Subject: wall-hung power panelboard

Hello,

We fit out light-industrial halls and need a power panelboard complete with breakers, about 3,000 a year. Each hall has one four-wire 480Y/277 V, 60 Hz feeder of 250 A, protected upstream. The board splits it into twelve 20 A lighting circuits at 277 V and one 30 A three-phase machine circuit. Machines get exchanged, so that circuit's rating must be changeable without buying a new breaker. Halls also grow: leave room for at least 24 poles.

The feeder comes from above in 2-1/2 in conduit, with cables up to 350 kcmil. The wiring code wants 305 mm between its terminals and the wall it enters by. Some sites crimp their own NEMA two-hole lugs onto the phase cables (1/2 in bolts, 44.45 mm apart); these must fit too. Branches leave in 3/4 in conduit.

We have 770 mm of width, 1,800 mm of height and 350 mm from the wall, handles included. Our hoist is good for 110 kg. The halls are dry and reach 40 °C, and the board often hangs beside a compressor, so nothing may shake loose. Fault current is up to 12 kA. People walk past, so no 12 mm finger may reach live metal. The board must pass UL 67 and its breakers UL 489. With the feeder off, an electrician must be able to change a breaker from the front without unwiring its neighbours.

We aim to pay 1,500 dollars a board. You build switchgear, and we know that your presses stop at pieces about half a metre long and that your assembly is hand work at benches.

Regards,
Purchasing, hall fit-out

# The design

The brief gives me three load cases: 250 A all day in air of 40 °C, a 12 kA fault, and years of shaking. For the fault I take the next usual rating, 14 kA, with a first peak of about 30 kA.

**Where the height and width go**

Twenty-four poles at a 35 mm pitch make a single column 840 mm high. The cable space, lugs and lower gutter take about 523 mm at each end, so that box would be 1,886 mm high against 1,800 allowed. I put the poles in two columns, with their line ends facing the middle. Eighteen rows then take 630 mm and offer 36 places, and the box is 1,676 mm high.

The neutral could stand beside the columns, but a 104 mm plate with 25 mm of air would widen the 686 mm box to about 815 mm. It goes above the breakers instead, beside the phase lugs. There its lug ends 21 mm above theirs, and the earth lug 15 mm. A box of 1,626 mm would leave these two only 295 and 301 mm of cable space. Your wiring code wants 305 mm, so the box has 25 mm more at each end.

**Bars that stand a fault**

The phase bars can lie flat or stand on edge. Flat bars would save about 70 mm of depth, which I don't need. Each strap from a far bar would then have to cross the whole 76 mm face of the next phase. On edge it crosses only 6 mm. So I stand three 76 x 6 mm bars on edge at 81 mm pitch, 26 mm clear of the cross members. UL 67 asks for 25.4 mm there.

Aluminium may carry about 1.16 A/mm², so 250 A needs 215 mm². At the insulator holes the bar keeps 56 x 6 = 336 mm², or 0.74 A/mm². The fault sets the thickness. The middle bar feels 0.866 x 2·10⁻⁷ x 30,000² / 0.081 = 1.9 kN/m. The bar and its lug stand out 180 mm beyond the top stack, so that is wL²/2 = 31 N·m there, and 31,200 / 336 = 93 MPa at the hole, where 6101-T6 yields at about 170 MPa. A 4 mm bar would still carry the current, but at 210 MPa it would stay bent. Copper could be thinner for the current, yet at 3 mm the fault would put about 370 MPa on it. At 4 mm the three bars weigh 6.4 kg against 2.9 kg in aluminium, at a higher price per kilo. The price aim decides for tinned 6101-T6.

Glass-polyester spacers, nested in one another, hold the bars in three stacks. Each stack is clamped by one 3/8 in bolt between two steel angles.

**Getting current to a breaker that shakes**

Plug-on jaws would be quicker to fit, but a spring grip next to a compressor can fret. I bolt every pole. At each of the nine breaker rows two copper straps, 16 x 6 mm, share one carriage bolt on their bar and run to the left and right pole. Three strap shapes, each used turned half round as well, serve all 18 places. A spring washer sits under every line screw. Brackets on pierced side rails carry the other ends of the breakers.

**The breakers**

Electronics in every pole would spoil the price, so the twelve lighting poles are thermal-magnetic. A bimetal carries the pole's own current. I estimate that its screw moves 1.15 mm at 20 A in 40 °C air and 1.5 mm at 135% in 25 °C air, so it is set to trip at 1.35 mm. Only the machine breaker gets an electronic trip, fed by its own current sensors. A plug with resistors sets its rating, which answers the wish to change machines.

All thirteen breakers have the same toggle mechanism. Two springs snap it over centre, so contact speed doesn't depend on the hand, and the cradle releases it even if the handle is held. The handle swings 35° and the contacts open 17 mm. In a heavy fault the line terminal's reverse loop throws the contact arm open ahead of the mechanism. Thirteen steel plates then split the arc. I expect about 420 V across them, more than the supply's crest of 277 x 1.414 = 392 V.

Cases, handles and contact carriers are moulded in glass-polyester, which doesn't melt near an arc. The toggle's plates and links and the arc plates are stamped: 195 arc plates a board is 585,000 a year. The toggle's links and cradles are C45, hardened where a pin runs.

**Box and front**

The box back, sides and front flanges are one galvanised sheet, 2 mm thick, with two screwed end walls. These make about 42 kg of the board's 97 kg. In 3 mm they would add some 21 kg and break the 110 kg limit. Each end wall has one feeder knockout and twelve for branches.

Long sheets are beyond the presses, so they are laser-cut or turret-punched and folded. Small brackets come from progressive dies. So does the six-pole cover, which at 449 mm just suits the press limit.

Four trims frame the opening. Their lips hold down the fillers and breaker covers. The side trims lift off alone, so that a breaker can be reached without stripping the whole front. The covers snap onto plastic pins, which is quick at the bench but leaves them unearthed, so each gets its own earth lead.

Screws, nuts, studs, rivets, E-clips, the earth lug, pin headers, the trimmer and the release magnet are bought.

**Order of assembly**

1. Fill each pole from its open side. Rivet the single poles, calibrate them under current and plug the key's way. Stack the three-pole breaker's cassettes, press its two shafts through them and rivet the stack.
2. Build the bus between its angles, lower it into the frame, then add straps and brackets.
3. Mount the frame, neutral and earth bars in the box.
4. Screw in the breakers, then fit covers, fillers, end trims and, last, side trims.

**Check against the brief**

- Size: met. It is 694 mm wide over the end-wall screws, 1,676 mm high, and 308 mm deep with a handle passing its middle position.
- Mass: met, at an estimated 97 kg.
- Circuits: met, twelve single poles and one three-pole. The plug changes the machine rating; its trip curve is to be tested.
- Growth to 24 poles: met by bars and rails for 36 poles and 36 neutral ways. The next group takes the place of the three-row filler and brings the board to 24 places. The lower filler brackets must make way for it, so the nameplate brackets are tapped for a filler too, and a second pair of them then holds the two-row filler. A further group at the top leaves one row over, whose filler and brackets I haven't drawn yet.
- Space for feeder cables: met, with 341 mm at the phase lugs, 326 mm at the earth lug and 320 mm at the neutral lug, which sits highest because of its plate. The 20 mm bores of the phase and neutral lugs take a 350 kcmil conductor, which is 17.3 mm thick.
- Two-hole lugs: met for the bolts, the bar ends carry that pattern. A crimped barrel that ends more than 36 mm beyond my lug's would cut the cable space below 305 mm, though. This stays open until you tell me how long your lugs are; longer ones need a taller box. Conduits: met, with 24 branch knockouts.
- Fingers: met. The handles' slots are 14 mm wide, but the drum on each handle shuts its slot wherever the handle stands. No other hole in the front is larger than 9.5 mm.
- Changing a breaker: met. Both side trims and one cover come off. Neighbouring poles share mounting screws, so when a middle pole is out the outer two hang on their line screws and wires for a while.
- 40 °C: to be tested. Some 90 W leave through about 2.5 m² of steel away from the wall, which is a mean rise near 6 K at 6 W/m²K. At 0.02 mm/K that brings a lighting breaker's screw to 1.15 + 0.12 = 1.27 mm at 20 A, and 10 K would trip it at 1.35 mm. The rise right beside the breakers has to be worked out before release; if it comes near 10 K, the bimetals need compensation for warm air.
- Shaking, UL 67 and UL 489: to be tested.
- 12 kA: not met for the lighting circuits' wire, otherwise to be tested. I estimate that a 14 kA fault lets through 290,000 A²s, while a 12 AWG wire bears about 145,000. A dead short close to the breaker may therefore cost the branch wire. The lighting breakers must let through less than the wire bears; how has to be worked out, then tested on 12 AWG. If that fails, these circuits need 10 AWG, which bears 145,000 x (5.26 / 3.31)² = 366,000 A²s. That is only a quarter above my estimate, so it needs the same test.
- Price: not costed. Aluminium bars, electronics in one breaker only, one toggle for all and three strap shapes serve it.

The model that follows still has the lighting breakers without that change. This holds up its release: an overheated branch wire can start a fire.

design.py (build123d, millimetres) builds the pieces and their assembly, and ends with product, the parts list, where each made piece names the folder of its shop programs. Its other words: bodies: what moves as one, the first standing still; joins: how the copies of a body hold; joints: a tree, each at 0 in the pose drawn; stops: copies that meet at the end of a range; loops: pins that close a linkage; followers: pushed along until they touch; springs: their two ends; order: each copy with the way it comes from, and how far; show: about six seconds of the product at work; stands: false if it is held, hung or bolted down; mounted: what a wall, door or bench holds; bends: pressed aside as the other moves; yearly: how many are made in a year; spec: the ratings, loads, sizes and flows of such a product; tools: tool points with their payload; harnesses: wires and cables with their ends, holds and runs, cut to length. Part 1 of 6:

FILE: design.py
"""Bolt-on power panelboard, 250 A, 480Y/277 V, main lugs only, lying on its back: y toward its top, z toward its front."""

import math

from build123d import *


def turned(point, angle, about=(0, 0)):
    """A point of a plane mechanism after a turn, anticlockwise in degrees."""
    c, s = math.cos(math.radians(angle)), math.sin(math.radians(angle))
    x, y = point[0] - about[0], point[1] - about[1]
    return (about[0] + x * c - y * s, about[1] + x * s + y * c)


def on_lever(pivot, point, angle=0):
    """Where a point of a lever lies when the lever stands at that angle on its pivot."""
    x, y = turned(point, angle)
    return (pivot[0] + x, pivot[1] + y)


def seen_from(pivot, point):
    return (point[0] - pivot[0], point[1] - pivot[1])


def bearing(start, end):
    return math.degrees(math.atan2(end[1] - start[1], end[0] - start[0]))


def corner_angle(a, b, opposite):
    """Of a triangle, between its sides a and b."""
    return math.degrees(math.acos((a**2 + b**2 - opposite**2) / (2 * a * b)))


# ---------------------------------------------------------------- sizes

SIDES = (1, -1)
ROW = 35  # pole pitch, the unit of the breaker space
DRAFT, FORGE_DRAFT = 0.6, 3
CORNER_R = 3  # of cut sheet

# Unified threads: major diameter, pitch
UN4_40, UN8_32, UN10_32, UN14_20, UN14_28 = (2.84, 0.635), (4.17, 0.794), (4.83, 0.794), (6.35, 1.27), (6.35, 0.907)
UN516_24, UN38_16, UN12_13, UN12_20, UN58_18 = (7.94, 1.058), (9.53, 1.588), (12.7, 1.954), (12.7, 1.27), (15.88, 1.411)
HEXAGON = {UN10_32: (9.5, 3, 3.2), UN14_20: (11.1, 4, 5.6), UN38_16: (14.3, 6, 8.3), UN12_13: (19, 7.9, 11.1)}  # ASME B18.2: flats, bolt head, nut
WASHER_HEAD = {UN10_32: (7.9, 10.3, 3.8), UN14_20: (9.5, 12.8, 5.5)}  # ASME B18.6.3: flats, washer, height
HEX_KEY = {UN4_40: 1.3, UN14_28: 3.2, UN516_24: 4, UN12_20: 6.4, UN58_18: 7.9}  # ASME B18.3, set screws

# Screws, bolts and studs: thread, length
FRAME_SCREW, LINE_SCREW, MOUNTING_SCREW = (UN10_32, 9.5), (UN10_32, 12.7), (UN8_32, 69.9)
TRIM_SCREW, STANDOFF_SCREW, NEUTRAL_BAR_SCREW = (UN14_20, 12.7), (UN14_20, 15.9), (UN14_20, 31.8)
CARRIAGE_BOLT, STACK_BOLT, LUG_BOLT = (UN14_20, 38.1), (UN38_16, 304.8), (UN12_13, 38.1)
CALIBRATING_SCREW, WAY_SCREW, LOAD_LUG_SCREW, FEEDER_SCREW = (UN4_40, 6.4), (UN14_28, 12.7), (UN516_24, 15.9), (UN58_18, 28.6)
EARTH_SCREW = (UN12_20, 12.7)
BOX_STUD, NEUTRAL_STUD, GROUND_STUD = (UN38_16, 19), (UN14_20, 12.7), (UN14_20, 25.4)
BUS_WASHER, LUG_WASHER, FLAT_WASHER, LOCK_WASHER, CUP_WASHER = 1.6, 2.5, 2, 1.2, 1.5  # thick, as tightened
CLEAR_10, CLEAR_QUARTER, CLEAR_38 = 5.6, 7.5, 10.5
CLINCH_HOLE, CLINCH_BITE, CLINCH_SHANK, CLINCH_H = 8.7, 0.08, 1.4, 4.3
COLLAR_H = {UN10_32: 2, UN8_32: 1.7}  # of extruded holes, all that the sheet gives: 0.8 to 1 diameter of thread, more than a nut has

# Box
BOX_W = 686
BOX_H, BOX_D, BOX_T, BOX_FLANGE = 1676, 292, 2, 23
WALL_HOLES, WALL_HOLE = (580, 1520), 13  # for M12 wall bolts, or eye bolts to lift it by
END_FLANGE, END_SCREW_IN, END_SCREW_Z = 26, 15, (60, 232)
FEEDER_KNOCKOUT, BRANCH_KNOCKOUT, KNOCKOUT_X, KNOCKOUT_Z = 75.4, 28.2, (160, 220, 280), (110, 190)  # NEMA 250 knockouts for conduit 2-1/2 and 3/4
KNOCKOUT_CUT, KNOCKOUT_TIE = 0.16, 2  # the die's clearance; width of the two ties

# Front
TRIM_T, TRIM_R, SEAM = 2, 1.5, 0.3
OPENING_X, OPENING_Y, NOTCH_Y = 217, 9 * ROW, 11 * ROW
TRIM_SCREW_X, SIDE_SCREW_Y = 329.5, 143.5
SPLICE_SCREW_X, SPLICE_SCREW_Y = (246, 308), 323.5
END_TRIM_SCREW_Y, END_TRIM_SCREW_X = (660, 780), 150
SPLICE_EDGE, SPLICE_LAP = 11, 34  # from its screws
PLATE_T, FILLER_R, FILLER_Z, FILLER_SCREW_X = 1.5, 1, 286, 203
FILLER_X, FILLER_FLANGE = 224.5, 12
DECK_Z = FILLER_Z - PLATE_T  # what fillers and covers lie on
TRIM_LIP = BOX_D + TRIM_T - FILLER_Z  # the lips keep fillers and covers down
TUCK = 8  # of the end fillers under the trims
FILLER_BRACKET_Y, FILLER_SCREW_PITCH = 7 * ROW, 3 * ROW
NAMEPLATE_Y, NAMEPLATE_SCREW_X = -10 * ROW, 161
MODULE_Y = (3.5 * ROW, 0.5 * ROW, -2.5 * ROW)
COVER_X, COVER_RISE, COVER_R, COVER_HALF = 178.5, 11, 0.8, 1.5 * ROW - SEAM
PIN_X, PIN_HOLE = 210, 8
BOND_X, BOND_Y, BOND_Z, BOND_L, RING_T = 223, 16, 185, 82, 1  # a cover's earth lead: tab, screw, free length, ring terminal
BOND_TAB = (6.3, 0.8, 7, 11)  # IEC 61210 tab: wide, thick, foot, blade
POLE_WINDOW, WINDOW_R = (70.5, 28.5), 0.8
SIGHT_HOLE, SIGHT_HOLE_Y, LOCK_HOLE, LOCK_HOLE_X = 9.5, 9, 4.8, 161.5  # over the trip button; for a handle lock
WIDE_WINDOW, TONGUE = (85, 174.5, 86), (155, 22)  # from x, to x, high; from x, high
BLANK_SCREW_X = (75, 170.5)
BLANK_X, BLANK_H, BLANK_HOLE = (67, 176), 94, 5
BARRIER_HALF, BARRIER_FLANGE, BARRIER_FIN, BARRIER_DEEP, BARRIER_T = 47, 10, 64, 90, 3
BARRIER_BLADE, BARRIER_BOSS, BARRIER_PILOT = (3.6, 89), (10, 15.5), (4, 13)  # blade: thick, long; others: across, deep
FILM, LABEL_R = 0.2, 1
CLEARANCE_LABEL, LISTING_LABEL, RATING_LABEL, DANGER_LABEL, CIRCUIT_LABEL, NUMBER_TAG = (254, 89), (70, 42), (197, 55), (77, 54), (70, 12), (8, 8)
CLEARANCE_LABEL_AT, LISTING_LABEL_AT, RATING_LABEL_AT, DANGER_LABEL_AT = (0, 450), (-181, -339), (-37, -347), (116, -348)
CIRCUIT_LABEL_X, WIDE_LABEL_X, WIDE_LABEL_Y, NUMBER_TAGS = 44, -36.5, (19.5, 4.5), [(73, 31), (64, 0), (73, -31)]
POLE_TAG, POLE_TAG_X, POLE_TAG_PITCH = (6, 7), -75, 29
SLEEVE_AT, SLEEVE_W, SLEEVE_RIM, SLEEVE_FOOT = (255, 398), 158, 18, 12
SLEEVE_H, SLEEVE_T, CARD_T, CARD_GRIP = 230, 0.3, 0.5, 12

# Interior frame
STEEL_T = 2.5
CROSS_Y, CROSS_L, CROSS_TOP, CROSS_STUD_X = 8.5 * ROW, 590, 24, 275
CROSS_WEB, CROSS_W, STUD_SLOT = 40, 92, (12, 12, 1.5)
RAIL_X, RAIL_TOP, RAIL_ROWS, RAIL_SCREW_Z = 225.5, 136, 22, 116
RAIL_NOTCH, RAIL_WINDOW, RAIL_TAB_HOLE, RAIL_TAB_IN = (18, 10, 2), (16, 14, 1.5), 4.3, 18  # wide, deep or high, corner radius
FOOT, FOOT_SCREW = 24, 13  # rear flanges, from the outer face
BRACE_Z, BRACE_X, BRACE_W, BRACE_KNEE, BRACE_ENDS = 78, 178, 20, 13, (6.5, 9)  # knee and ends: from its holes
BRACKET_FOOT_Z, BRACKET_W, BRACKET_TONGUE, FILLER_TAB = 104, 100, 64, (24, 20)  # tab: wide, high
MOUNT_EDGE, FILLER_EDGE, NAMEPLATE_EDGE = 10, 9, 11  # of the brackets, beyond their screws
COLLAR_WAY = (8, 4, 0.6)
SNAP_X, SNAP_W = 20, 10  # from the cover support's middle to its catch; across the catch
SUPPORT_W, SUPPORT_TAIL, SUPPORT_RIM, SUPPORT_WALL = 102, 16, 4.5, 2.4
TOE_Y, TOE_REACH, TOE_H, TOE_GRIP = 27, (9.5, 12), 8, 0.04  # the cover support's toes; reach: inward, outward
WIRE_WINDOW, WIRE_WINDOW_Z, WIRE_WINDOW_PITCH = (44, 23), 30.5, 32
PIN_WELL, PIN_SLIT, PIN_BARB, PIN_BARB_ARC, PIN_TIP = (12, 15), 3, 0.6, 80, (2.8, 11)  # the split pins; well: wide, deep; tip: radius, height

# Bus
PHASE_PITCH = 81
BAR_T, STRAP_T = 6, 6
EARTH_GAP, BAR_W, BAR_Y = 26, 76, (-360, 450)  # UL 67 asks for 25.4 from bare bus to earthed metal
BAR_Z = (CROSS_TOP + EARTH_GAP, CROSS_TOP + EARTH_GAP + BAR_W)
BUS_BOLT_Z, BUS_SQUARE, CLIP_Z, CLIP_T, CLIP_HOLE = BAR_Z[1] - 22, 7, BAR_Z[1] + 2, 1.2, 4
BAR_FACE_X = [k * PHASE_PITCH - STRAP_T for k in (-1, 0, 1)]  # strap side of phases A, B, C
LONG_SPACER, SHORT_SPACER, BUS_SPACER = 69.9, 44, PHASE_PITCH - BAR_T
SUPPORT_X = (BAR_FACE_X[2] + LONG_SPACER, BAR_FACE_X[0] - BAR_T - SHORT_SPACER)  # inner faces
SUPPORT_TOP, SUPPORT_L = 104, 730
STACK_Y, STACK_Z, SPACER_D, SPIGOT_D, SPIGOT_L = (-9 * ROW, 0, 9 * ROW), BAR_Z[0] + 18, 38, 19.6, 28
NEMA_HOLE, NEMA_PITCH, NEMA_END = 14.3, 44.45, 16  # NEMA two-hole pad
LUG_BOLT_Y = (BAR_Y[1] - NEMA_END, BAR_Y[1] - NEMA_END - NEMA_PITCH)
LUG_TANG, LUG_W, LUG_L, LUG_H = 8, 30, 38, 40
LUG_HOLE, LUG_BORE, LUG_DEPTH, LUG_AXIS, LUG_SCREW = 14.5, 20, 28, 15, 23
MAIN_LUG, ONE_HOLE_LUG = (-2 * NEMA_END - NEMA_PITCH, 7, LUG_H, LUG_W), (-NEMA_END, 20, LUG_W, LUG_H)  # tail, neck, wide, high
STRAP_W, STRAP_R, STRAP_FOOT_Z, STRAP_END_X, LINE_SCREW_X = 16, 8, BUS_BOLT_Z - 12, 62.5, 55
TAPE_T, TAPE_L, CLIP_FOOT, CLIP_TONGUE = 0.7, 16, 9, 3.2
NEUTRAL_AT, NEUTRAL_SIZE, STANDOFF_H, STANDOFF_AT = (260, 535), (104, 244), 50, (22, 106)
STANDOFF_D, STANDOFF_RIB, STANDOFF_BORE, SPACER_RIB = 25, (2.5, 10), (6.6, 21.5), (2, 8)  # ribs: high, wide; bore: across, deep
INSERT = (10, UN14_20[0], 12)  # outside, thread, length
NEUTRAL_BAR_X, NEUTRAL_LUG_AT = 42, (0, -77)
GROUND_BARS, EARTH_LUG_AT = [(-295, 535), (-235, 535)], (-175, 480)
EARTH_LUG, EARTH_LUG_TANG, EARTH_LUG_BORE = (16, 16, 22), (8, 14, 5), (11, 7.5)  # barrel: wide, long, high; tang: tail, neck, thick; bore: across, height
EARTH_SCREW_Y = EARTH_LUG_TANG[1] + EARTH_LUG[1] / 2
WAYS, WAY_PITCH, WAY_BAR, WAY_FIXING, WAY_D, WAY_Z = 18, 11, (14, 238, 16), 218, 7, 5.5
WAY_SCREW_Z, FEEDER_SCREW_UP = 4, -3  # as shipped: the points above the bar's foot, and above the bore's axis

# Breaker pole. Its own frame: X outward from the handle's centre line, Y forward from its back, Z across it.
POLE_X, POLE_Z = 121, 207
POLE_HALF, ROOM_HALF, RECESS_HALF, LINE_BAY_HALF = 17.3, 12.7, 14.3, STRAP_W / 2 + 2
LINE_END, LOAD_END, SHOULDER, CROWN_X, CROWN = -80, 79, 76, 55, 86
ESCUTCHEON, SLOT_HALF = 89, 7
CASE_WALL, ROOM_X, ROOF_X, ARC_ROOF_X, ARC_ROOF, LAP = 3, 51, 41, -34.8, 53, 1.5
TERMINAL_Y, LINE_T, LINE_W, LOAD_T, LOAD_W, SENSOR_BAR_W = 20, 2, 12, 2, 10, 8
TERMINAL_PLAY, COAT, COATED_PLAY = 0.2, 0.25, 0.55  # round a terminal in its channel; of epoxy; round a piece that is drawn without that coat
LINE_TIPS, LOOP_X, LOOP_Y, LOOP_R = (-74, -50.5), (-54.5, -26.5), (13.5, 22), 1.6  # the line terminal's centre line: X of its ends, X and Y of its loop's legs
SLOT_MOTOR_X, SLOT_MOTOR_Y, SLOT_MOTOR_Z = (-37, -28.5), (15.1, 20.4, 24.5, 38), (0.3, 3.2, 7.5, 15)  # Y: of foot and pole; Z: toe, pole face, back
END_WALL = (-57.5, -54.5)  # between line pocket and arc chamber
MOUNT_X, MOUNT_SEAT, MOUNT_HOLE, MOUNT_BORE = 61, 63, 4.6, 9.2
LOAD_LUG_X, LOAD_LUG, LOAD_LUG_ROOF, LOAD_WIRE_WAY = 71, (12, 22, 15), 8, 8.1
LOW_RIVETS, RIVET_D, RIVET_HALF, RIVET_SEAT, SPIGOT_DEEP = [(-51, 6.5), (71, 8)], 3, 15, 6.2, 5
RIVET_SLEEVE, RIVET_WASHER = (4.2, 3.2, 98.4), (6, 3.2, 0.5)  # outside, bore, long
POLE_RIVETS, CASSETTE_RIVETS = LOW_RIVETS + [(-45, 79), (35, 77)], LOW_RIVETS + [(-45, 61.5), (54.6, 44)]
CONTACT_X, FIXED_TIP, MOVING_TIP, TIP_CHAMFER = -42, (8, 2, 8), (6, 1.5, 4), 0.4
ARC_X, ARC_Y, ARC_T, ARC_PITCH, ARC_PLATES, ARC_TAB, ARC_VENT_Y = (-53.5, -39), 26.4, 1, 2, 13, 6, (35, 40, 45, 50)
ARC_RUNNER, ARC_HORN = (CONTACT_X - FIXED_TIP[0] / 2 - ARC_X[0], *FIXED_TIP[1:]), 1.3
LINK_T, LINK_W, CRADLE_T, CRADLE_EYE, ARM_T, ARM_H, ARM_NECK, PIN_D = 1.5, 7.8, 2, 10.8, 3, 7, 4.5, 3
ARM_TAIL, ARM_SPUR, ARM_BRAID_Y, CARRIER_HALF, CARRIER_HEEL, TAIL_WELL = 10, (4.5, 8), 5.8, 7, (-15.2, -13.5), (-17, -6, 2.9)  # spur: wide, top; well: from X, to X, floor
PIN_PLAY, PIN_TIGHT, PIN_SEAT, ARM_HOLE = 3.15, 2.98, 3.1, 3.1  # punched to run, reamed to press, moulded to bond, drilled to run
FRAME_PIN_D, FRAME_PIN_HEAD, CRADLE_COLLAR, CRADLE_BEAD, CRADLE_BORE = 4.5, (4.4, 0.8), (6.5, 1.5), (5.4, 0.5), 4.55
LINK_PIN_L, KNEE_PIN_L, HANDLE_PIN_L, HOOK_GROOVE = 6, 20, 24, (2.5, 1.2)
PIN_HEAD, PIN_GRIP, PIN_L, CLIP_GROOVE, E_CLIP = (6, 1.2), 14.3, 16.4, (2.3, 0.7), (6, 1.94, 0.6)  # clipped pins; DIN 6799 groove: across, wide; clip: across, mouth, thick
UPPER_LINK_Z, LOWER_LINK_Z, MAIN_SPRING_Z, CHEEK_Z = 1.85, 3.45, 7.3, (10.3, 12.5)

# Toggle mechanism: pivots with the contacts closed
HANDLE_PIVOT, CRADLE_PIVOT, LINK_PIVOT = (0, 45), (-13.5, 50), (1, 66.5)  # the low cradle pivot swings the links' pivot across the springs' line
CARRIER_PIVOT, ARM_PIVOT, LATCH_PIVOT = (1, 19), (-15, 30), (31.5, 28)
FRAME_SPACER, SPRING_PIN, RELATCH_PIN = (21, 34), (4, 33), (-14, 24)  # the last two on the handle
UPPER_LINK, LINK_SWING, WIPE, BLOW_OPEN, TRIP_TURN, LATCH_TURN = 21, 19, 5, 40, 26, 5.5  # the wipe is 2.4 at the contact, and over 1 after all play and twist
HANDLE_JOURNAL, CARRIER_JOURNAL, LATCH_JOURNAL, JOURNAL_HALF, HUB_HALF = 5, 13, 9, 15.5, ROOM_HALF - 0.2
CROSS_SHAFT, TRIP_SHAFT, SHAFT_R, SHAFT_HALF, CARRIER_HUB, LATCH_HUB = 7, 5, 0.6, ROW + JOURNAL_HALF, 15, 11
SHAFT_PLAY, RIB_R, RIB_BITE, RIB_IN, RIB_HALF, RIB_LEAD = 0.15, 0.6, 0.045, 1, 5, 3  # the bores' crush ribs: radius, into the shaft, from its corner, half length, lead-in
LATCH_FACE, LATCH_SEAT, LATCH_BITE, LATCH_R, LATCH_WINDOW = 18, 3.9, 1, 0.8, (6, 4)
LATCH_JAW, LATCH_HALF, LATCH_RIVET, LEVER_TAIL = (2.3, 10.7, 8), 6.1, (7.5, 2.1), (-2.6, 0.9, 3)  # jaw: half thickness, top, half width; rivet: height, hole; tail: from X, to X, half width
BARREL_D, BARREL_END, BARREL_FLOOR, BARREL_BORE, TAPPET_HOLE = 7.6, -8.9, -6.1, 4.9, 3.25
ARMATURE, ARMATURE_HALF, YOKE_DEPTH, YOKE_HALF = (11.5, 27), 12.3, 12.5, 7  # armature: from and to, above the latch's pivot
HAIRPIN_X, HAIRPIN_FOOT, SENSOR_BAR_TOP, LOAD_TERMINAL_KNEE = (40, 48), 3.3, 60.5, (55, 63)  # X: the line-side faces of the sensor bar's legs
BIMETAL_X, BIMETAL_T, BIMETAL_W, BIMETAL_FOOT, BIMETAL_TIP = 40.5, 2, 9, (66, 72), (4.5, 19, 14)  # foot and tip: from Y, to Y, wide
BRAID_Y, BRAID_Z, BRAID_L, BRAID_BIGHT = 7.5, 2, 60, (18, 16, 7)  # it passes the tappet on the cover's side
CALIBRATE_X, CALIBRATE_Y, CALIBRATING_BUSH, KEY_WAY, KEY_PLUG = 38.3, 14, (4.2, 4.8), 2.6, (2.5, 8)  # X: the screw's point; bush and plug: across, long
CONTACT_SPRING_AT, BUTTON_X, BUTTON_Z, LATCH_SPRING_Y = (-10, -9.5), 47.5, -9.8, 14
HANDLE_OFF, HANDLE_TRIPPED, HANDLE_THROW, HANDLE_TIP, DRUM_R, DRUM_ANGLE = -16, 0.5, 17.5, 55.5, 38, 46
STEM_ROOT, STEM_TOP, STEM_HALF = (6.2, DRUM_R - 1), (3.3, HANDLE_TIP), 5.3  # half thickness and radius; half width
STEM_CORE = (6.6, 49)  # square, to this radius

KNEE_ON, KNEE_OFF = (on_lever(LINK_PIVOT, (0, -UPPER_LINK), a) for a in (-LINK_SWING, LINK_SWING))
LOWER_LINK = math.dist(KNEE_ON, ARM_PIVOT)
CRANK, KNEE_REACH = math.dist(CARRIER_PIVOT, ARM_PIVOT), math.dist(CARRIER_PIVOT, KNEE_OFF)
CARRIER_OPEN = bearing(CARRIER_PIVOT, KNEE_OFF) - bearing(CARRIER_PIVOT, ARM_PIVOT) + corner_angle(CRANK, KNEE_REACH, LOWER_LINK)
ARM_PIVOT_OFF = turned(ARM_PIVOT, CARRIER_OPEN, CARRIER_PIVOT)
SPRING_PIN_OFF = on_lever(HANDLE_PIVOT, SPRING_PIN, HANDLE_OFF)
CRADLE_HEEL, HEEL_LEAN = (3.5, 12), 13  # heel: its face from the pivot, its length
CRADLE_STOP = on_lever(CRADLE_PIVOT, (-CRADLE_HEEL[0] - FRAME_PIN_D / 2, CRADLE_HEEL[1] - 2), HEEL_LEAN + TRIP_TURN)
MAIN_WIRE = 1
HOOK_REACH = (HOOK_GROOVE[0] + MAIN_WIRE) / 2  # a hook's wire lies this far beyond its pin's axis
MAIN_SPRING_L = math.dist(KNEE_OFF, SPRING_PIN_OFF) + 2 * HOOK_REACH
CONTACT_SPRING_L, LATCH_SPRING_L, BUTTON_TRAVEL = 17.3, 12, 1.5
MAIN_SPRING, CONTACT_SPRING, LATCH_SPRING = (MAIN_WIRE, 5.8, MAIN_SPRING_L), (0.8, 4.8, CONTACT_SPRING_L), (0.4, 4, LATCH_SPRING_L)  # wire, outside, fitted
TAPPET_AT = (BARREL_END + PIN_GRIP, CALIBRATE_Y - LATCH_PIVOT[1])  # on the trip lever, under the tappet's head
TAPPET_SPRING, TAPPET_TRAVEL = (0.5, 4.5, TAPPET_AT[0] - BARREL_FLOOR), TAPPET_AT[0] - LEVER_TAIL[1]
CONTACT_SEAT = LOOP_Y[1] + LINE_T / 2

# Three-pole breaker: three cassettes under one lid, in the frame of its middle pole
LID_FACE, LID_HALF, LID_ESCUTCHEON = 87, 50, (-35.5, 33.5, 10.7, 90.5)  # from X, to X, half width, top
PLUG_AT, TEST_JACK_AT, TEST_BUTTON_AT, DIAL_AT = (44, -29), (31.5, -28), (22, -18), (42, 39)  # X, Z
PLUG_SIZE, TEST_JACK_D, TEST_KNOB, DIAL_D, KNOB_TOP = 18, 3.5, (8, 3), 7, LID_FACE + 0.5
LID_LABEL, PLUG_LABEL_NOTCH, BREAKER_LABEL_AT, PLUG_LABEL_AT = (60, 29), (17, 8), (-6.5, -30), (-6.5, 27)
LID_SEAM = (27.5, 1, 0.5)  # X, wide, deep: a groove for the edge of the accessory covers
DIAL_TURN, DIAL_TICKS, DIAL_TICK = 117, 7, (1.6, 0.6, 0.3)  # each way; tick: long, wide, deep
DIAL_FLANGE, DIAL_LUG, DIAL_SHAFT, DIAL_SLOT = (9, 1.6), (6.3, 25), 2.6, (1, 1.2)  # across, thick; radius, half angle; slot: wide, deep
TRIMMER, TRIMMER_ROTOR, ROTOR_SLOT = (6.5, 6.5, 4), (4, 3.5), (2.2, 1, 2.5)
DIAL_BOARD, DIAL_BOARD_SCREWS = (29.2, 51, -14.5, 11), [(32.5, -10.5), (40, -10.5)]  # X and Z in its cassette
TEST_ARM_Y, TEST_ARM_KNEE, TEST_SHOULDER, TEST_BLEND = (68.7, 74.5), 35, 1.5, 0.8
DRUM_GAP, LID_VAULT_X = 0.6, 24
CASSETTE_TOP, PLUG_SEAT, LID_SCREW_X, LID_SCREW_Z, LID_SCREW_SEAT, PILOT = 66, 77, 72, 13.6, 72, (2.4, 8)
SENSOR_X, SENSOR_L, SENSOR_D, SENSOR_BUILD, SENSOR_ROOM, LEAD_SHAFT_X = 53.1, 8.5, (12.5, 25.5), 1.5, 13.4, 58.5  # X: its inner face; room: half its pocket
BAR_SLEEVE_X, BAR_SLEEVE_BORE, BAR_SLEEVE_WALL, BAR_SLEEVE_FLANGE = (52.8, 62.1, 63.1), (2.7, 8.7), 0.85, (4, 44, 13.1)  # X: tip, both faces of the flange; flange: from Y, to Y, half width
TRAY_T, TRAY_R, TRAY_X, TRAY_HALF, TRAY_FLOOR = 1.5, 0.5, (-52, 44.6), 14.5, 58.5
BOARD_X, BOARD_HALF, BOARD_Y, BOARD_T, BOARD_SCREWS, BOARD_HOLE = (-47, 51), 10.5, 73, 1.6, [(-42, 0), (30, -6)], 3.2
SENSOR_PLUG_AT, BOARD_RIB_X = (4, 1.5), (-6, 42.5)  # on and under the trip board
BOARD_BOSS, BOARD_RIB = 6, (1.2, 16)
PLUG_WALL, PLUG_CREST, PLUG_BOARD, SOCKET_H, HEADER_H, HEADER_PITCH, HEADER_PIN = 1.2, 2, (15, 14), 4.3, 2, 2, 0.5
PLUG_ARM, PLUG_BARB, PLUG_RAMP, PLUG_KEY, PLUG_RIB_X = 6, 0.7, (1.6, 4), (2.6, 5), 5.5  # ramp and key: wide, high
PLUG_BOARD_Y = BOARD_Y + 2 * BOARD_T + SOCKET_H + HEADER_H

# Flux-shift release. A magnet holds the plunger with 15 N against a spring of 5.1 N. A pulse of 340 ampere-turns shifts its flux (220 are needed), and the spring
# drives the plunger onto the trip paddle, which frees the latch with 2.3 N after 2.6 of the stroke. As the contacts open, links and a sprung lever push it back. All
RELEASE_Y, RELEASE_L, RELEASE_HALF, MAGNET, CORE_FLANGE, POLE_FACE = 68, 24, 7, (8, 2), (13, 1.5), 11
PLUNGER_D, PLUNGER_COLLAR, PLUNGER_ROD, PLUNGER_TRAVEL, RELEASE_SPRING_L = 6, (11, 1.5), 4, 4, 7
RELEASE_SPRING, PADDLE_TOP = (0.5, 7.5, RELEASE_SPRING_L), RELEASE_Y + 2.5 - LATCH_PIVOT[1]
PADDLE_HEAD, PADDLE_RIVET = (36, 3), (23, 3.2)  # head: from this height, half width; rivets: height, to each side
COIL_D, BOBBIN_WALL, BOBBIN_R, BOBBIN_BORE, FRAME_HOLE = (8.4, 13.4), 1.2, 0.5, (6.55, 6.25), 6.5  # bore: at the core, at the front
PEG_AT, PEG_HOLE, PEG, STACK_SLACK = (4, 4), 2, (2.08, 1.3), 0.5  # the bobbin's pegs: across, long; slack: between bobbin and core
RESET_PIVOT, RESET_NOSE, RESET_ARM, RESET_LEAN, RESET_JOURNAL, RESET_PIN_L = (20, 53), (11, 1.6), 14, 15, 3.2, 10  # nose: reach, radius
RESET_HUB, RESET_EYE, RESET_WEB, RESET_W = 4.6, 7.2, 3.2, 5
LEAF_T, LEAF_TANG, LEAF_KEY, LEAF_KNEE, LEAF_TIP = 0.3, 1.6, 1.5, 3.2, (45, 1.4)  # tip: bend, length
RESET_PIN = on_lever(RESET_PIVOT, (0, -RESET_ARM), RESET_LEAN)
COLLAR_X = on_lever(RESET_PIVOT, (0, RESET_NOSE[0]), RESET_LEAN)[0] - RESET_NOSE[1]
RELEASE_X = COLLAR_X - PLUNGER_COLLAR[1] - RELEASE_SPRING_L - RELEASE_L
PLUNGER_TIP = LATCH_PIVOT[0] - 1.5 * LINK_T - 0.4
CORE_SHOULDER = LINK_T + MAGNET[1] + CORE_FLANGE[1]
BOBBIN_Z = (CORE_SHOULDER + STACK_SLACK, RELEASE_L - LINK_T)


# ---------------------------------------------------------------- sketch and feature helpers

ON_FLOOR = (Align.CENTER, Align.CENTER, Align.MIN)
HANGING = (Align.CENTER, Align.CENTER, Align.MAX)
TO_X, TO_MINUS_X, TO_Y, OVER, HALF_TURN = Rot(Y=90), Rot(Y=-90), Rot(X=-90), Rot(X=180), Rot(Z=180)


class Span(BaseSketchObject):
    """A rectangle given by its bounds, with corners of radius r."""

    def __init__(self, x0, x1, y0, y1, r=0, mode=Mode.ADD):
        face = Face.make_rect(abs(x1 - x0), abs(y1 - y0), Plane(((x0 + x1) / 2, (y0 + y1) / 2, 0)))
        super().__init__(face.fillet_2d(r, face.vertices()) if r else face, mode=mode)


class Outline(BaseSketchObject):
    """A polygon through (x, y) or (x, y, corner radius)."""

    def __init__(self, *corners, mode=Mode.ADD):
        face = Face(Wire.make_polygon([c[:2] for c in corners]))
        if face.normal_at().Z < 0:
            face = Face(Wire.make_polygon([c[:2] for c in reversed(corners)]))
        for x, y, r in (c for c in corners if len(c) == 3):
            face = face.fillet_2d(r, [face.vertices().sort_by_distance((x, y, 0))[0]])
        super().__init__(face, mode=mode)


class Strip(BaseSketchObject):
    """The section of bent sheet: t thick about a centre line through points, with inner radius r."""

    def __init__(self, points, t, r=None, mode=Mode.ADD):
        points, edges, ends = [Vector(p) for p in points], [], []
        ways = [(b - a).normalized() for a, b in zip(points, points[1:])]
        for side in SIDES:
            across = [Vector(-w.Y, w.X) * (side * t / 2) for w in ways]
            at = points[0] + across[0]
            for k, corner in enumerate(points[1:-1]):
                setback = ((r or t) + t / 2) * math.tan(math.radians(ways[k].get_angle(ways[k + 1])) / 2)
                start, end = corner - ways[k] * setback + across[k], corner + ways[k + 1] * setback + across[k + 1]
                edges += [Edge.make_line(at, start), Edge.make_tangent_arc(start, ways[k], end)]
                at = end
            edges.append(Edge.make_line(at, points[-1] + across[-1]))
            ends.append((points[0] + across[0], points[-1] + across[-1]))
        face = Face(Wire.combine(edges + [Edge.make_line(a, b) for a, b in zip(*ends)])[0])
        super().__init__(face if face.normal_at().Z > 0 else -face, mode=mode)


class Collar(BasePartObject):
    """The rim of an extruded hole; it rises from the face of a sheet that thick."""

    def __init__(self, thread, thick):
        super().__init__(Solid.make_cylinder((thread[0] + thick) / 2, COLLAR_H[thread]))


class CollarThread(BasePartObject):
    """Through sheet and collar."""

    def __init__(self, thread, thick):
        super().__init__(Solid.make_cylinder(thread[0] / 2, thick + COLLAR_H[thread], Plane.XY.offset(-thick)), mode=Mode.SUBTRACT)


def drafted(sketch, *depths, angle=DRAFT, r=0):
    """A sketch extruded from its plane by each depth, its walls leaning in by the mould's draft, its far edges rounded by r."""
    plane, solids = sketch.workplanes[0], []
    for depth in depths:
        way = plane.z_dir * math.copysign(1, depth)
        for face in sketch.sketch.faces():
            prism = Solid.extrude(face, way * abs(depth))
            walls = [f for f in prism.faces() if abs(f.normal_at().dot(way)) < 0.01]
            solid = prism.draft(walls, Plane(plane.origin, z_dir=way), angle)
            solids.append(solid.fillet(r, solid.faces().sort_by(Axis(plane.origin, way))[-1].edges()) if r else solid)
    return solids


def inside_corners(piece):
    """The sharp concave edges of the piece that is being built."""
    sides, found = {}, []
    for face in piece.faces():
        for edge in face.edges():
            sides.setdefault(edge, []).append(face.normal_at(edge @ 0.5))
    for edge, normals in sides.items():
        across = normals[0] - normals[-1]
        if across.length > 0.3 and piece.solid().is_inside(edge @ 0.5 + across * 0.02):
            found.append(edge)
    return found


def level(y):
    """The plane at height Y of a pole; its sketch axes are X and Z, and it looks toward the pole's back."""
    return Plane.XZ.offset(-y)


def mirrored(points):
    """A centre line that is symmetric about x = 0, from its right half."""
    return [(-p[0], *p[1:]) for p in reversed(points)] + list(points)


def both_sides(points):
    return [(s * x, y) for s in SIDES for x, y in points]


# ---------------------------------------------------------------- box

BOX_NUTS = both_sides([(TRIM_SCREW_X, s * y) for s in SIDES for y in (SIDE_SCREW_Y, *END_TRIM_SCREW_Y)])
CROSS_STUDS = both_sides([(CROSS_STUD_X, s * CROSS_Y) for s in SIDES])
STANDOFFS = [(s * STANDOFF_AT[0], s * STANDOFF_AT[1]) for s in SIDES]
NEUTRAL_STUDS = [on_lever(NEUTRAL_AT, at) for at in STANDOFFS]
GROUND_STUDS = [(x, y + s * WAY_FIXING / 2) for x, y in GROUND_BARS for s in SIDES] + [EARTH_LUG_AT]
END_SCREW_Y = BOX_H / 2 - END_SCREW_IN
KNOCKOUTS = {BRANCH_KNOCKOUT: both_sides([(x, z) for x in KNOCKOUT_X for z in KNOCKOUT_Z]), FEEDER_KNOCKOUT: [(0, KNOCKOUT_Z[0])]}


def make_box_body():
    """Back, sides and front flanges in one sheet."""
    side, front = (BOX_W - BOX_T) / 2, BOX_D - BOX_T / 2
    with BuildPart() as body:
        with BuildSketch(Plane.XZ):
            Strip(mirrored([(side, BOX_T / 2), (side, front), (BOX_W / 2 - BOX_FLANGE, front)]), BOX_T)
        extrude(amount=BOX_H / 2, both=True)
        with BuildSketch():
            with GridLocations(*WALL_HOLES, 2, 2):
                Circle(WALL_HOLE / 2)
            with Locations(CROSS_STUDS):
                Circle(UN38_16[0] / 2)
            with Locations(NEUTRAL_STUDS + GROUND_STUDS):
                Circle(UN14_20[0] / 2)
        extrude(amount=BOX_T, mode=Mode.SUBTRACT)
        with BuildSketch(Plane.XY.offset(BOX_D)):
            with Locations(BOX_NUTS):
                Circle(CLINCH_HOLE / 2)
        extrude(amount=-BOX_T, mode=Mode.SUBTRACT)
        with BuildSketch(Plane.YZ):
            with Locations(both_sides([(END_SCREW_Y, z) for z in END_SCREW_Z])):
                Circle(CLEAR_10 / 2)
        extrude(amount=BOX_W / 2, both=True, mode=Mode.SUBTRACT)
    return body.part


def end_pan():
    """A pan that closes one end of the box; its outer face is y = 0."""
    half, web, bend = BOX_W / 2 - BOX_T, -BOX_T / 2, 2 * BOX_T
    low, high = BOX_T + bend, BOX_D - bend
    with BuildPart() as wall:
        with BuildSketch(Plane.XY.offset(low)):
            Strip(mirrored([(half + web, web), (half + web, -END_FLANGE)]), BOX_T)
        extrude(amount=high - low)
        for z, reach in ((BOX_T - web, half - bend), (BOX_D + web, BOX_W / 2 - BOX_FLANGE - 0.5)):
            with BuildSketch(Plane.YZ):
                Strip([(web, BOX_D / 2), (web, z), (-END_FLANGE, z)], BOX_T)
            extrude(amount=reach, both=True)
        with Locations([Pos(s * (half - BOX_T), -END_SCREW_IN, z) * Rot(Y=-s * 90) for s in SIDES for z in END_SCREW_Z]):
            Collar(UN10_32, BOX_T)
            CollarThread(UN10_32, BOX_T)
        with BuildSketch(Plane.XY.offset(BOX_D)):
            with Locations(both_sides([(END_TRIM_SCREW_X, -END_SCREW_IN)])):
                Circle(CLINCH_HOLE / 2)
        extrude(amount=-BOX_T, mode=Mode.SUBTRACT)
    return wall.part


def make_end_wall():
    with BuildPart() as wall:
        add(end_pan())
        for depth, mode in ((0, Mode.SUBTRACT), (BOX_T, Mode.ADD)):  # knockouts, pushed in by half the wall
            with BuildSketch(Plane.XZ.offset(depth)):
                for d, places in KNOCKOUTS.items():
                    with Locations(places):
                        Circle(d / 2)
            extrude(amount=BOX_T / 2, mode=mode)
        with BuildSketch(Plane.XZ):  # and cut free but for two ties, about which a blow tilts them
            for d, places in KNOCKOUTS.items():
                with Locations(places):
                    Circle(d / 2 + KNOCKOUT_CUT / 2)
                    Circle(d / 2 - KNOCKOUT_CUT / 2, mode=Mode.SUBTRACT)
                    Rectangle(2 * d, KNOCKOUT_TIE, mode=Mode.SUBTRACT)
        extrude(amount=2 * BOX_T, mode=Mode.SUBTRACT)
    return wall.part


# ---------------------------------------------------------------- front

SPLICE_SCREWS = both_sides([(x, SPLICE_SCREW_Y) for x in SPLICE_SCREW_X])
END_TRIM_SCREWS = both_sides([*((TRIM_SCREW_X, y) for y in END_TRIM_SCREW_Y), (END_TRIM_SCREW_X, END_SCREW_Y)])
SIDE_TRIM_SCREWS = both_sides([(TRIM_SCREW_X, s * SIDE_SCREW_Y) for s in SIDES])


def end_trim(lip_y):
    """A full-width trim whose lip turns down at lip_y, between two relief slots."""
    root = lip_y + TRIM_R + TRIM_T + 1
    with BuildPart() as trim:
        with BuildSketch():
            Outline((-BOX_W / 2, OPENING_Y + SEAM), (BOX_W / 2, OPENING_Y + SEAM), (BOX_W / 2, BOX_H / 2, CORNER_R), (-BOX_W / 2, BOX_H / 2, CORNER_R))
            Span(-OPENING_X, OPENING_X, 0, root, mode=Mode.SUBTRACT)
            with Locations(both_sides([(OPENING_X - TRIM_T / 2, root)])):
                Circle(TRIM_T / 2, mode=Mode.SUBTRACT)
            with Locations(SPLICE_SCREWS + END_TRIM_SCREWS):
                Circle(CLEAR_QUARTER / 2, mode=Mode.SUBTRACT)
        extrude(amount=TRIM_T)
        with BuildSketch(Plane.YZ):
            Strip([(root, TRIM_T / 2), (lip_y + TRIM_T / 2, TRIM_T / 2), (lip_y + TRIM_T / 2, TRIM_T - TRIM_LIP)], TRIM_T, TRIM_R)
        extrude(amount=OPENING_X - TRIM_T, both=True)
    return trim.part


def make_top_trim():
    return end_trim(OPENING_Y - 1)


def make_bottom_trim():
    return end_trim(NOTCH_Y - 4)


def make_side_trim():
    lip = OPENING_X + TRIM_T / 2
    with BuildPart() as trim:
        with BuildSketch(Plane.XZ):
            Strip([(BOX_W / 2, TRIM_T / 2), (lip, TRIM_T / 2), (lip, TRIM_T - TRIM_LIP)], TRIM_T, TRIM_R)
        extrude(amount=OPENING_Y - SEAM, both=True)
        with Locations(SIDE_TRIM_SCREWS[:2]):
            Hole(CLEAR_QUARTER / 2)
    return trim.part


def make_trim_splice():
    """Screwed under each corner of an end trim. The side trim only lies on it, and lifts off alone"""
    pitch = SPLICE_SCREW_X[1] - SPLICE_SCREW_X[0]
    with BuildPart() as splice:
        with BuildSketch():
            Span(-pitch / 2 - SPLICE_EDGE, pitch / 2 + SPLICE_EDGE, -SPLICE_LAP, SPLICE_EDGE, CORNER_R)
            with GridLocations(pitch, 0, 2, 1):
                Circle(CLINCH_HOLE / 2, mode=Mode.SUBTRACT)
        extrude(amount=-TRIM_T)
    return splice.part


def filler(y0, y1, screws, hole=CLEAR_10):
    """A blank plate from y0 to y1 with both long edges folded back; its underside is z = 0."""
    a, b, mid = y0 + SEAM + PLATE_T / 2, y1 - SEAM - PLATE_T / 2, PLATE_T / 2
    with BuildPart() as plate:
        with BuildSketch(Plane.YZ):
            Strip([(a, PLATE_T - FILLER_FLANGE), (a, mid), (b, mid), (b, PLATE_T - FILLER_FLANGE)], PLATE_T, FILLER_R)
        extrude(amount=FILLER_X, both=True)
        with Locations(both_sides(screws)):
            Hole(hole / 2)
    return plate.part


def make_four_row_filler():
    return filler(-2 * ROW, 2 * ROW + TUCK, [(FILLER_SCREW_X, s * FILLER_SCREW_PITCH / 2) for s in SIDES])


def make_three_row_filler():
    return filler(-1.5 * ROW, 1.5 * ROW, [(FILLER_SCREW_X, 0)])


def make_two_row_filler():
    return filler(-ROW / 2, 1.5 * ROW, [(FILLER_SCREW_X, 0)])


def make_nameplate_strip():
    return filler(-ROW - TUCK, ROW, [(NAMEPLATE_SCREW_X, -ROW / 2)], CLEAR_QUARTER)


def cover_blank(crown_half):
    """The raised middle and the two wings of a breaker cover, with the holes for pins and centre screws."""
    wall, mid = COVER_X - PLATE_T / 2, PLATE_T / 2
    with BuildPart() as cover:
        with BuildSketch(Plane.XZ):
            Strip(mirrored([(wall, COVER_RISE + mid), (wall, mid), (FILLER_X, mid)]), PLATE_T, COVER_R)
        extrude(amount=COVER_HALF, both=True)
        if crown_half < COVER_HALF:
            with BuildSketch(Plane.XY.offset(COVER_RISE - COVER_R)):  # corner reliefs
                for s in SIDES:
                    Span(-FILLER_X, FILLER_X, s * crown_half, s * COVER_HALF)
            extrude(amount=COVER_R + PLATE_T, mode=Mode.SUBTRACT)
        with GridLocations(2 * PIN_X, 2 * ROW, 2, 2):
            Hole(PIN_HOLE / 2)
        with GridLocations(0, 2 * ROW, 1, 2):
            Hole(CLEAR_10 / 2)
    return cover.part


def make_six_pole_cover():
    with BuildPart() as cover:
        add(cover_blank(COVER_HALF))
        with BuildSketch(Plane.XY.offset(COVER_RISE)):
            with PolarLocations(0, 2), GridLocations(0, ROW, 1, 3):
                with Locations((POLE_X, 0)):
                    RectangleRounded(*POLE_WINDOW, WINDOW_R)
                with Locations((POLE_X + BUTTON_X, SIGHT_HOLE_Y)):
                    Circle(SIGHT_HOLE / 2)
                with Locations((LOCK_HOLE_X, 0)):
                    Circle(LOCK_HOLE / 2)
        extrude(amount=PLATE_T, mode=Mode.SUBTRACT)
    return cover.part


def make_three_pole_cover():
    edge, top = COVER_HALF - PLATE_T / 2, COVER_RISE + PLATE_T / 2
    x0, x1, high = WIDE_WINDOW
    with BuildPart() as cover:
        add(cover_blank(COVER_HALF - 2 * PLATE_T))
        with BuildSketch(Plane.YZ):
            Strip(mirrored([(edge, top), (edge, PLATE_T)]), PLATE_T, COVER_R)
        extrude(amount=COVER_X - 2 * PLATE_T, both=True)
        with BuildSketch(Plane.XY.offset(COVER_RISE)):
            with PolarLocations(0, 2):
                Span(x0, x1, -high / 2, high / 2, WINDOW_R)
                Span(TONGUE[0], x1 + 2, -TONGUE[1] / 2, TONGUE[1] / 2, WINDOW_R, mode=Mode.SUBTRACT)
            with Locations([(x, 0) for x in BLANK_SCREW_X]):
                Circle(CLEAR_10 / 2)
        extrude(amount=PLATE_T, mode=Mode.SUBTRACT)
    return cover.part


def make_blank_plate():
    """Shuts the spare window from behind; two screws in its weld nuts hold it and bond it to the cover."""
    with BuildPart() as plate:
        with BuildSketch():
            Span(*BLANK_X, -BLANK_H / 2, BLANK_H / 2, CORNER_R)
            with Locations([(x, 0) for x in BLANK_SCREW_X]):
                Circle(BLANK_HOLE / 2, mode=Mode.SUBTRACT)
        extrude(amount=-PLATE_T)
    return plate.part


def make_centre_barrier():
    """Hangs from a cover between the opposed line terminals; its end fins shut the cover's open edges"""
    end = BARRIER_HALF + BARRIER_T
    with BuildPart() as barrier:
        with BuildSketch(mode=Mode.PRIVATE) as flange:
            Span(-BARRIER_FLANGE, BARRIER_FLANGE, 1 - end, end - 1)
        add(drafted(flange, -BARRIER_T))
        with BuildSketch(mode=Mode.PRIVATE) as fins:
            for s in SIDES:
                Span(-BARRIER_FIN, BARRIER_FIN, s * BARRIER_HALF, s * end, 1)
        add(drafted(fins, -COVER_RISE - 1))
        with BuildSketch(mode=Mode.PRIVATE) as blade:
            RectangleRounded(*BARRIER_BLADE, 1.2)
        add(drafted(blade, -BARRIER_DEEP))
        with BuildSketch(mode=Mode.PRIVATE) as bosses, GridLocations(0, 2 * ROW, 1, 2):
            Circle(BARRIER_BOSS[0] / 2)
        add(drafted(bosses, -BARRIER_BOSS[1], r=1.5))
        fillet(inside_corners(barrier), BARRIER_T / 3)
        with BuildSketch(mode=Mode.PRIVATE) as pilots, GridLocations(0, 2 * ROW, 1, 2):
            Circle(BARRIER_PILOT[0] / 2)
        add(drafted(pilots, -BARRIER_PILOT[1], r=BARRIER_T / 3), mode=Mode.SUBTRACT)
    return barrier.part


def label(w, h, notch=None):
    """Die-cut adhesive film."""
    with BuildPart() as film:
        with BuildSketch():
            RectangleRounded(w, h, LABEL_R)
            if notch:
                with Locations((-w / 2, h / 2)):
                    Rectangle(2 * notch[0], 2 * notch[1], mode=Mode.SUBTRACT)
        extrude(amount=FILM)
    return film.part


def make_clearance_label():
    return label(*CLEARANCE_LABEL)


def make_listing_label():
    return label(*LISTING_LABEL)


def make_rating_label():
    return label(*RATING_LABEL)


def make_danger_label():
    return label(*DANGER_LABEL)


def make_breaker_label():
    return label(*LID_LABEL)


def make_plug_label():
    return label(*LID_LABEL, notch=PLUG_LABEL_NOTCH)


def make_circuit_label():
    """Strips of 12 mm tape, all of one length"""
    return label(*CIRCUIT_LABEL)


def make_number_tag():
    return label(*NUMBER_TAG)


def make_pole_tag():
    return label(*POLE_TAG)


def sleeve_pocket(z, inset):
    half = SLEEVE_W / 2 - SLEEVE_RIM
    with BuildSketch(Plane.XY.offset(z), mode=Mode.PRIVATE) as pocket:
        Span(inset - half, half - inset, SLEEVE_FOOT + inset, SLEEVE_H + 5)
    return drafted(pocket, 1, angle=45)[0]


def make_directory_sleeve():
    """A clear pocket, open at its top, with a flat rim on three sides."""
    with BuildPart() as sleeve:
        with BuildSketch():
            Span(-SLEEVE_W / 2, SLEEVE_W / 2, 0, SLEEVE_H)
        extrude(amount=SLEEVE_T)
        add(sleeve_pocket(SLEEVE_T, -0.4 * SLEEVE_T))
        add(sleeve_pocket(0, 0), mode=Mode.SUBTRACT)
        split(bisect_by=level(SLEEVE_H))
    return sleeve.part


def make_directory_card():
    with BuildPart() as card:
        with BuildSketch():
            Span(SLEEVE_RIM + 1 - SLEEVE_W / 2, SLEEVE_W / 2 - SLEEVE_RIM - 1, SLEEVE_FOOT + 1, SLEEVE_H + CARD_GRIP)
        extrude(amount=CARD_T)
    return card.part


def make_sleeve_tape():
    with BuildPart() as tape:
        with BuildSketch():
            Span(-SLEEVE_RIM / 2, SLEEVE_RIM / 2, 0, SLEEVE_H)
        extrude(amount=FILM)
    return tape.part


# ---------------------------------------------------------------- interior frame

RAIL_FOOT_X = RAIL_X + FOOT_SCREW
SUPPORT_FOOT_X = [x + s * (STEEL_T + FOOT_SCREW) for s, x in zip(SIDES, SUPPORT_X)]
CROSS_FLANGE_Y = [s * CROSS_Y + k * ROW for s in SIDES for k in SIDES]
BRACE_Y = CROSS_Y + ROW


def make_cross_member():
    """A hat section: the web on the box studs, the flanges under the rails."""
    top = CROSS_TOP - BOX_T - STEEL_T / 2
    with BuildPart() as member:
        with BuildSketch(Plane.YZ):
            Strip(mirrored([(CROSS_WEB / 2, STEEL_T / 2), (CROSS_WEB / 2, top), (CROSS_W / 2, top)]), STEEL_T)
        extrude(amount=CROSS_L / 2, both=True)
        with Locations([Pos(x, s * ROW, top - STEEL_T / 2) * OVER for s in SIDES for x in (RAIL_FOOT_X, -RAIL_FOOT_X, BRACE_X, -BRACE_X, *SUPPORT_FOOT_X)]):
            Collar(UN10_32, STEEL_T)
            CollarThread(UN10_32, STEEL_T)
        with BuildSketch():
            with GridLocations(2 * CROSS_STUD_X, 0, 2, 1):
                RectangleRounded(*STUD_SLOT)
        extrude(amount=STEEL_T, mode=Mode.SUBTRACT)
    return member.part

def make_side_rail():
    """Pierced at every row; its outer face is x = 0."""
    web, top = -STEEL_T / 2, RAIL_TOP - CROSS_TOP
    with BuildPart() as rail:
        with BuildSketch(Plane.XZ):
            Strip([(FOOT, -web), (web, -web), (web, top + web), (-FOOT, top + web)], STEEL_T)
        extrude(amount=RAIL_ROWS * ROW / 2, both=True)
        with BuildSketch(Plane.XY.offset(top)):
            with Locations((-FOOT, 0)), GridLocations(0, ROW, 1, RAIL_ROWS + 1):
                RectangleRounded(2 * RAIL_NOTCH[1], RAIL_NOTCH[0], RAIL_NOTCH[2])
            with Locations((-RAIL_TAB_IN, 0)), GridLocations(0, ROW, 1, RAIL_ROWS):
                Circle(RAIL_TAB_HOLE / 2)
        extrude(amount=-STEEL_T, mode=Mode.SUBTRACT)
        with BuildSketch(Plane.YZ):
            with Locations((0, RAIL_SCREW_Z - CROSS_TOP - 2)), GridLocations(ROW, 0, RAIL_ROWS - 1, 1):
                RectangleRounded(*RAIL_WINDOW)
            with Locations(both_sides([(BRACE_Y, BRACE_Z - CROSS_TOP)])):
                Circle(CLEAR_10 / 2)
        extrude(amount=-STEEL_T, mode=Mode.SUBTRACT)
        with Locations(Pos(-STEEL_T, 0, RAIL_SCREW_Z - CROSS_TOP) * TO_MINUS_X), GridLocations(0, ROW, 1, RAIL_ROWS):
            Collar(UN10_32, STEEL_T)
            CollarThread(UN10_32, STEEL_T)
        with Locations((FOOT_SCREW, 0)), GridLocations(0, ROW, 1, RAIL_ROWS):
            Hole(CLEAR_10 / 2, STEEL_T)
    return rail.part


def make_brace():
    """From the rail's inner face down to the cross member; the foot's hole is the origin."""
    wall, screw = RAIL_X - 1.5 * STEEL_T - BRACE_X, BRACE_Z - CROSS_TOP
    with BuildPart() as brace:
        with BuildSketch(Plane.XZ):
            Strip([(-BRACE_ENDS[0], STEEL_T / 2), (BRACE_KNEE, STEEL_T / 2), (wall, screw - BRACE_KNEE), (wall, screw + BRACE_ENDS[1])], STEEL_T)
        extrude(amount=BRACE_W / 2, both=True)
        Hole(CLEAR_10 / 2, STEEL_T)
        with Locations(Pos(wall - STEEL_T / 2, 0, screw) * TO_MINUS_X):
            Collar(UN10_32, STEEL_T)
            CollarThread(UN10_32, STEEL_T)
    return brace.part


def make_bus_support():
    """An angle that takes the insulator stacks; its inner face is x = 0."""
    with BuildPart() as support:
        with BuildSketch(Plane.XZ):
            Strip([(STEEL_T + FOOT - 2, STEEL_T / 2), (STEEL_T / 2, STEEL_T / 2), (STEEL_T / 2, SUPPORT_TOP - CROSS_TOP)], STEEL_T)
        extrude(amount=SUPPORT_L / 2, both=True)
        with Locations([(STEEL_T + FOOT_SCREW, y) for y in CROSS_FLANGE_Y]):
            Hole(CLEAR_10 / 2)
        with Locations([Plane.YZ * Pos(y, STACK_Z - CROSS_TOP) for y in STACK_Y]):
            Hole(CLEAR_38 / 2)
    return support.part


def rail_bracket(top, width, pitch, reach):
    """An angle on a rail's outer face (x = 0), its flange's front at z = 0 and reaching in to the panel's x = reach."""
    with BuildPart() as bracket:
        with BuildSketch(Plane.XZ):
            Strip([(STEEL_T / 2, BRACKET_FOOT_Z - top), (STEEL_T / 2, -STEEL_T / 2), (reach - RAIL_X, -STEEL_T / 2)], STEEL_T)
        extrude(amount=width / 2, both=True)
        fillet(bracket.edges().filter_by(Axis.X).group_by(Axis.Z)[0], CORNER_R)
        with Locations([Plane.YZ * Pos(s * pitch / 2, RAIL_SCREW_Z - top) for s in SIDES]):
            Hole(CLEAR_10 / 2)
    return bracket.part


def make_breaker_bracket():
    shoulder = PIN_X + SUPPORT_RIM + 0.2 - RAIL_X
    with BuildPart() as bracket:
        add(rail_bracket(POLE_Z, BRACKET_W, 2 * ROW, POLE_X + MOUNT_X - MOUNT_EDGE))
        with BuildSketch():
            for s in SIDES:
                Span(-BRACKET_W, shoulder, s * BRACKET_TONGUE / 2, s * BRACKET_W)
            Span(PIN_X - SNAP_X - 0.2 - RAIL_X, PIN_X - SNAP_X + 7 - RAIL_X, -SNAP_W / 2 - 2, SNAP_W / 2 + 2, 1.3)
        extrude(amount=-STEEL_T, mode=Mode.SUBTRACT)
        with Locations([Pos(POLE_X + MOUNT_X - RAIL_X, s * ROW / 2, -STEEL_T) * OVER for s in SIDES]):
            Collar(UN8_32, STEEL_T)
            CollarThread(UN8_32, STEEL_T)
        with Locations(Pos(0, BOND_Y, BOND_Z - POLE_Z) * TO_MINUS_X):  # for a cover's earth lead
            Collar(UN10_32, STEEL_T)
            CollarThread(UN10_32, STEEL_T)
    return bracket.part


def make_filler_bracket():
    """Two tabs, so that the fillers' folded edges pass between them."""
    tab, high = FILLER_TAB
    with BuildPart() as bracket:
        add(rail_bracket(DECK_Z, FILLER_SCREW_PITCH + tab, FILLER_SCREW_PITCH, FILLER_SCREW_X - FILLER_EDGE))
        with BuildSketch(Plane.YZ):
            RectangleRounded(FILLER_SCREW_PITCH - tab, 2 * high, CORNER_R)
        extrude(amount=BRACKET_W, both=True, mode=Mode.SUBTRACT)
        with Locations([Pos(FILLER_SCREW_X - RAIL_X, s * FILLER_SCREW_PITCH / 2, -STEEL_T) * OVER for s in SIDES]):
            Collar(UN10_32, STEEL_T)
            CollarThread(UN10_32, STEEL_T)
    return bracket.part
